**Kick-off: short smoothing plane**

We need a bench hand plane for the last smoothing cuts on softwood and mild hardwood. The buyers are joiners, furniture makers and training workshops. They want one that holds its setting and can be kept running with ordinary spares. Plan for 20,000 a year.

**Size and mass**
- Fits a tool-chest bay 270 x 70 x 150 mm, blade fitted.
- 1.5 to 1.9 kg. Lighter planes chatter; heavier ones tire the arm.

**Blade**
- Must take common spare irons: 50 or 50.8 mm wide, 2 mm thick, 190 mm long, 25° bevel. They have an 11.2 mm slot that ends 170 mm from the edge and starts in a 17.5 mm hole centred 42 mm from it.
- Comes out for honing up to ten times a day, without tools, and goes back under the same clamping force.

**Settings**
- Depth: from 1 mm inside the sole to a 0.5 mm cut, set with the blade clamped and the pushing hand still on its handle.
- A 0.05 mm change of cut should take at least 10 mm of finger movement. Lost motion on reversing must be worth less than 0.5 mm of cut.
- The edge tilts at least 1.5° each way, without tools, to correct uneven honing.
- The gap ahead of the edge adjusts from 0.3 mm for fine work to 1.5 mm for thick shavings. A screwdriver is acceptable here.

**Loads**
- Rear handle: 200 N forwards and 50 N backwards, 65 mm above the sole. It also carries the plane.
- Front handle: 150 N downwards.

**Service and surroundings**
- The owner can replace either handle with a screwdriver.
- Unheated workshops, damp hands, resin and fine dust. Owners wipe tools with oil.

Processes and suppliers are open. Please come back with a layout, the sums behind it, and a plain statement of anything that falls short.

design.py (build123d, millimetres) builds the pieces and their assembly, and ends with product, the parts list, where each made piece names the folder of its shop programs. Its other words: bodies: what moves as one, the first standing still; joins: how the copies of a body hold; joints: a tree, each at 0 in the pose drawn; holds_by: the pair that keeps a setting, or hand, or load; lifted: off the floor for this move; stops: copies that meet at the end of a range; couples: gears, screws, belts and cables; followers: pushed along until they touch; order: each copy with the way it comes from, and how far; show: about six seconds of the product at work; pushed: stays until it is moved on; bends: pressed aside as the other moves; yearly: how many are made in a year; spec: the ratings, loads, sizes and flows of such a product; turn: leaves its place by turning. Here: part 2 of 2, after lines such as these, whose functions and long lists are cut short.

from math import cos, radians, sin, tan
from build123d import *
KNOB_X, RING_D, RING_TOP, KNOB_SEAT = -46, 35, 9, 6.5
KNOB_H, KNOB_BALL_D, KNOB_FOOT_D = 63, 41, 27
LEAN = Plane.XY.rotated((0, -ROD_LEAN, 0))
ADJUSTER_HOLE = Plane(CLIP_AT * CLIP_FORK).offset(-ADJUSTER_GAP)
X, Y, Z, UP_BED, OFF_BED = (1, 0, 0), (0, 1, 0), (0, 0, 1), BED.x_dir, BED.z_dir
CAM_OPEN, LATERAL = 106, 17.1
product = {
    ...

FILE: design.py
    "order": [
        {"put": ["Body-1"]},
        {"put": ["Adjusting screw-1"], "from": ADJUSTER_HOLE.z_dir, "travel": 15},
        {"put": ["Tote-1"], "from": Z, "travel": 20},
        {"group": "bolt", "steps": [{"put": ["Tote rod-1"]}, {"put": ["Barrel nut-2"], "from": LEAN.z_dir, "travel": 20}]},
        {"put": ["@bolt"], "from": LEAN.z_dir, "travel": 110},
        {"group": "frog", "steps": [
            {"put": ["Frog-1"]},
            {"put": ["Clip-1"], "from": X, "travel": 40},
            {"put": ["Clip screw-1"], "from": X, "travel": 40},
            {"group": "lever", "steps": [{"put": ["Lateral lever-1"]}, {"put": ["Lateral disc-1"], "from": OFF_BED, "travel": 10}]},
            {"put": ["@lever"], "from": OFF_BED, "travel": 20},
            {"put": ["Rivet-1"], "from": OFF_BED, "travel": 20},  # its second head is then set lightly, so that the lever still turns
            {"put": ["Yoke-1"], "from": -OFF_BED, "travel": 30},
            {"put": ["Pin-1"], "from": Y, "travel": 40},
            {"put": ["Depth wheel-1"], "from": (0, 0, -1), "travel": 30},
            {"put": ["Depth stud-1"], "from": X, "travel": 35}]},
        {"put": ["@frog"], "from": -ADJUSTER_HOLE.x_dir, "travel": 50},
        {"put": ["Washer-1", "Washer-2"], "from": Z, "travel": 50},
        {"put": ["Frog screw-1", "Frog screw-2"], "from": Z, "travel": 50},
        {"group": "blade", "steps": [{"put": ["Iron-1"]}, {"put": ["Chipbreaker-1"], "from": OFF_BED, "travel": 10}, {"put": ["Chipbreaker screw-1"], "from": -OFF_BED, "travel": 10}]},
        {"put": ["@blade"], "path": [OFF_BED * 1.4, (0, 0, 6), OFF_BED * 50]},
        {"group": "cap", "steps": [
            {"put": ["Lever cap-1"]},
            {"put": ["Cam lever-1"], "from": UP_BED, "travel": 20},
            {"put": ["Pin-2"], "from": Y, "travel": 30},
            {"put": ["Cap spring-1"], "from": -OFF_BED, "travel": 15},
            {"put": ["Drive pin-1"], "from": -OFF_BED, "travel": 15}]},
        {"put": ["@cap"], "from": OFF_BED, "travel": 40},
        {"put": ["Cap screw-1"], "from": OFF_BED, "travel": 30},  # run down into its seat to set the squeeze
        {"put": ["Knob rod-1"], "from": Z, "travel": 20},
        {"put": ["Knob-1"], "from": Z, "travel": 70},
        {"put": ["Barrel nut-1"], "from": Z, "travel": 20},
    ],
    "show": [{"move": {"cam": CAM_OPEN}, "seconds": 1}, {"move": {"cam": 0}, "seconds": 1}, {"move": {"depth": 720}, "seconds": 1.2}, {"move": {"depth": 0}, "seconds": 1.2},
             {"move": {"lateral": LATERAL}, "seconds": 0.6}, {"move": {"lateral": -LATERAL}, "seconds": 0.8}, {"move": {"lateral": 0}, "seconds": 0.5}],
    "spec": {"size": [245, 62, None], "grams": 1700,
             "loads": [{"on": "Tote-1", "newtons": 200, "way": (-1, 0, 0), "at": (155, 0, 65)}, {"on": "Tote-1", "newtons": 50, "way": X, "at": (130, 0, 65)},
                       {"on": "Knob-1", "newtons": 150, "way": (0, 0, -1), "at": (KNOB_X, 0, KNOB_SEAT + KNOB_H)},
                       {"joint": "cam", "newtons": 80}, {"joint": "lateral", "newtons": 60}, {"joint": "depth", "newton_metres": 1}],
             "work": [{"drive": "depth", "by": "finger", "out": "blade.slide", "travel": 4, "newtons": 210}, {"drive": "lateral", "by": "finger", "out": "blade.turn", "travel": 3.4, "newtons": 10200}]},
}
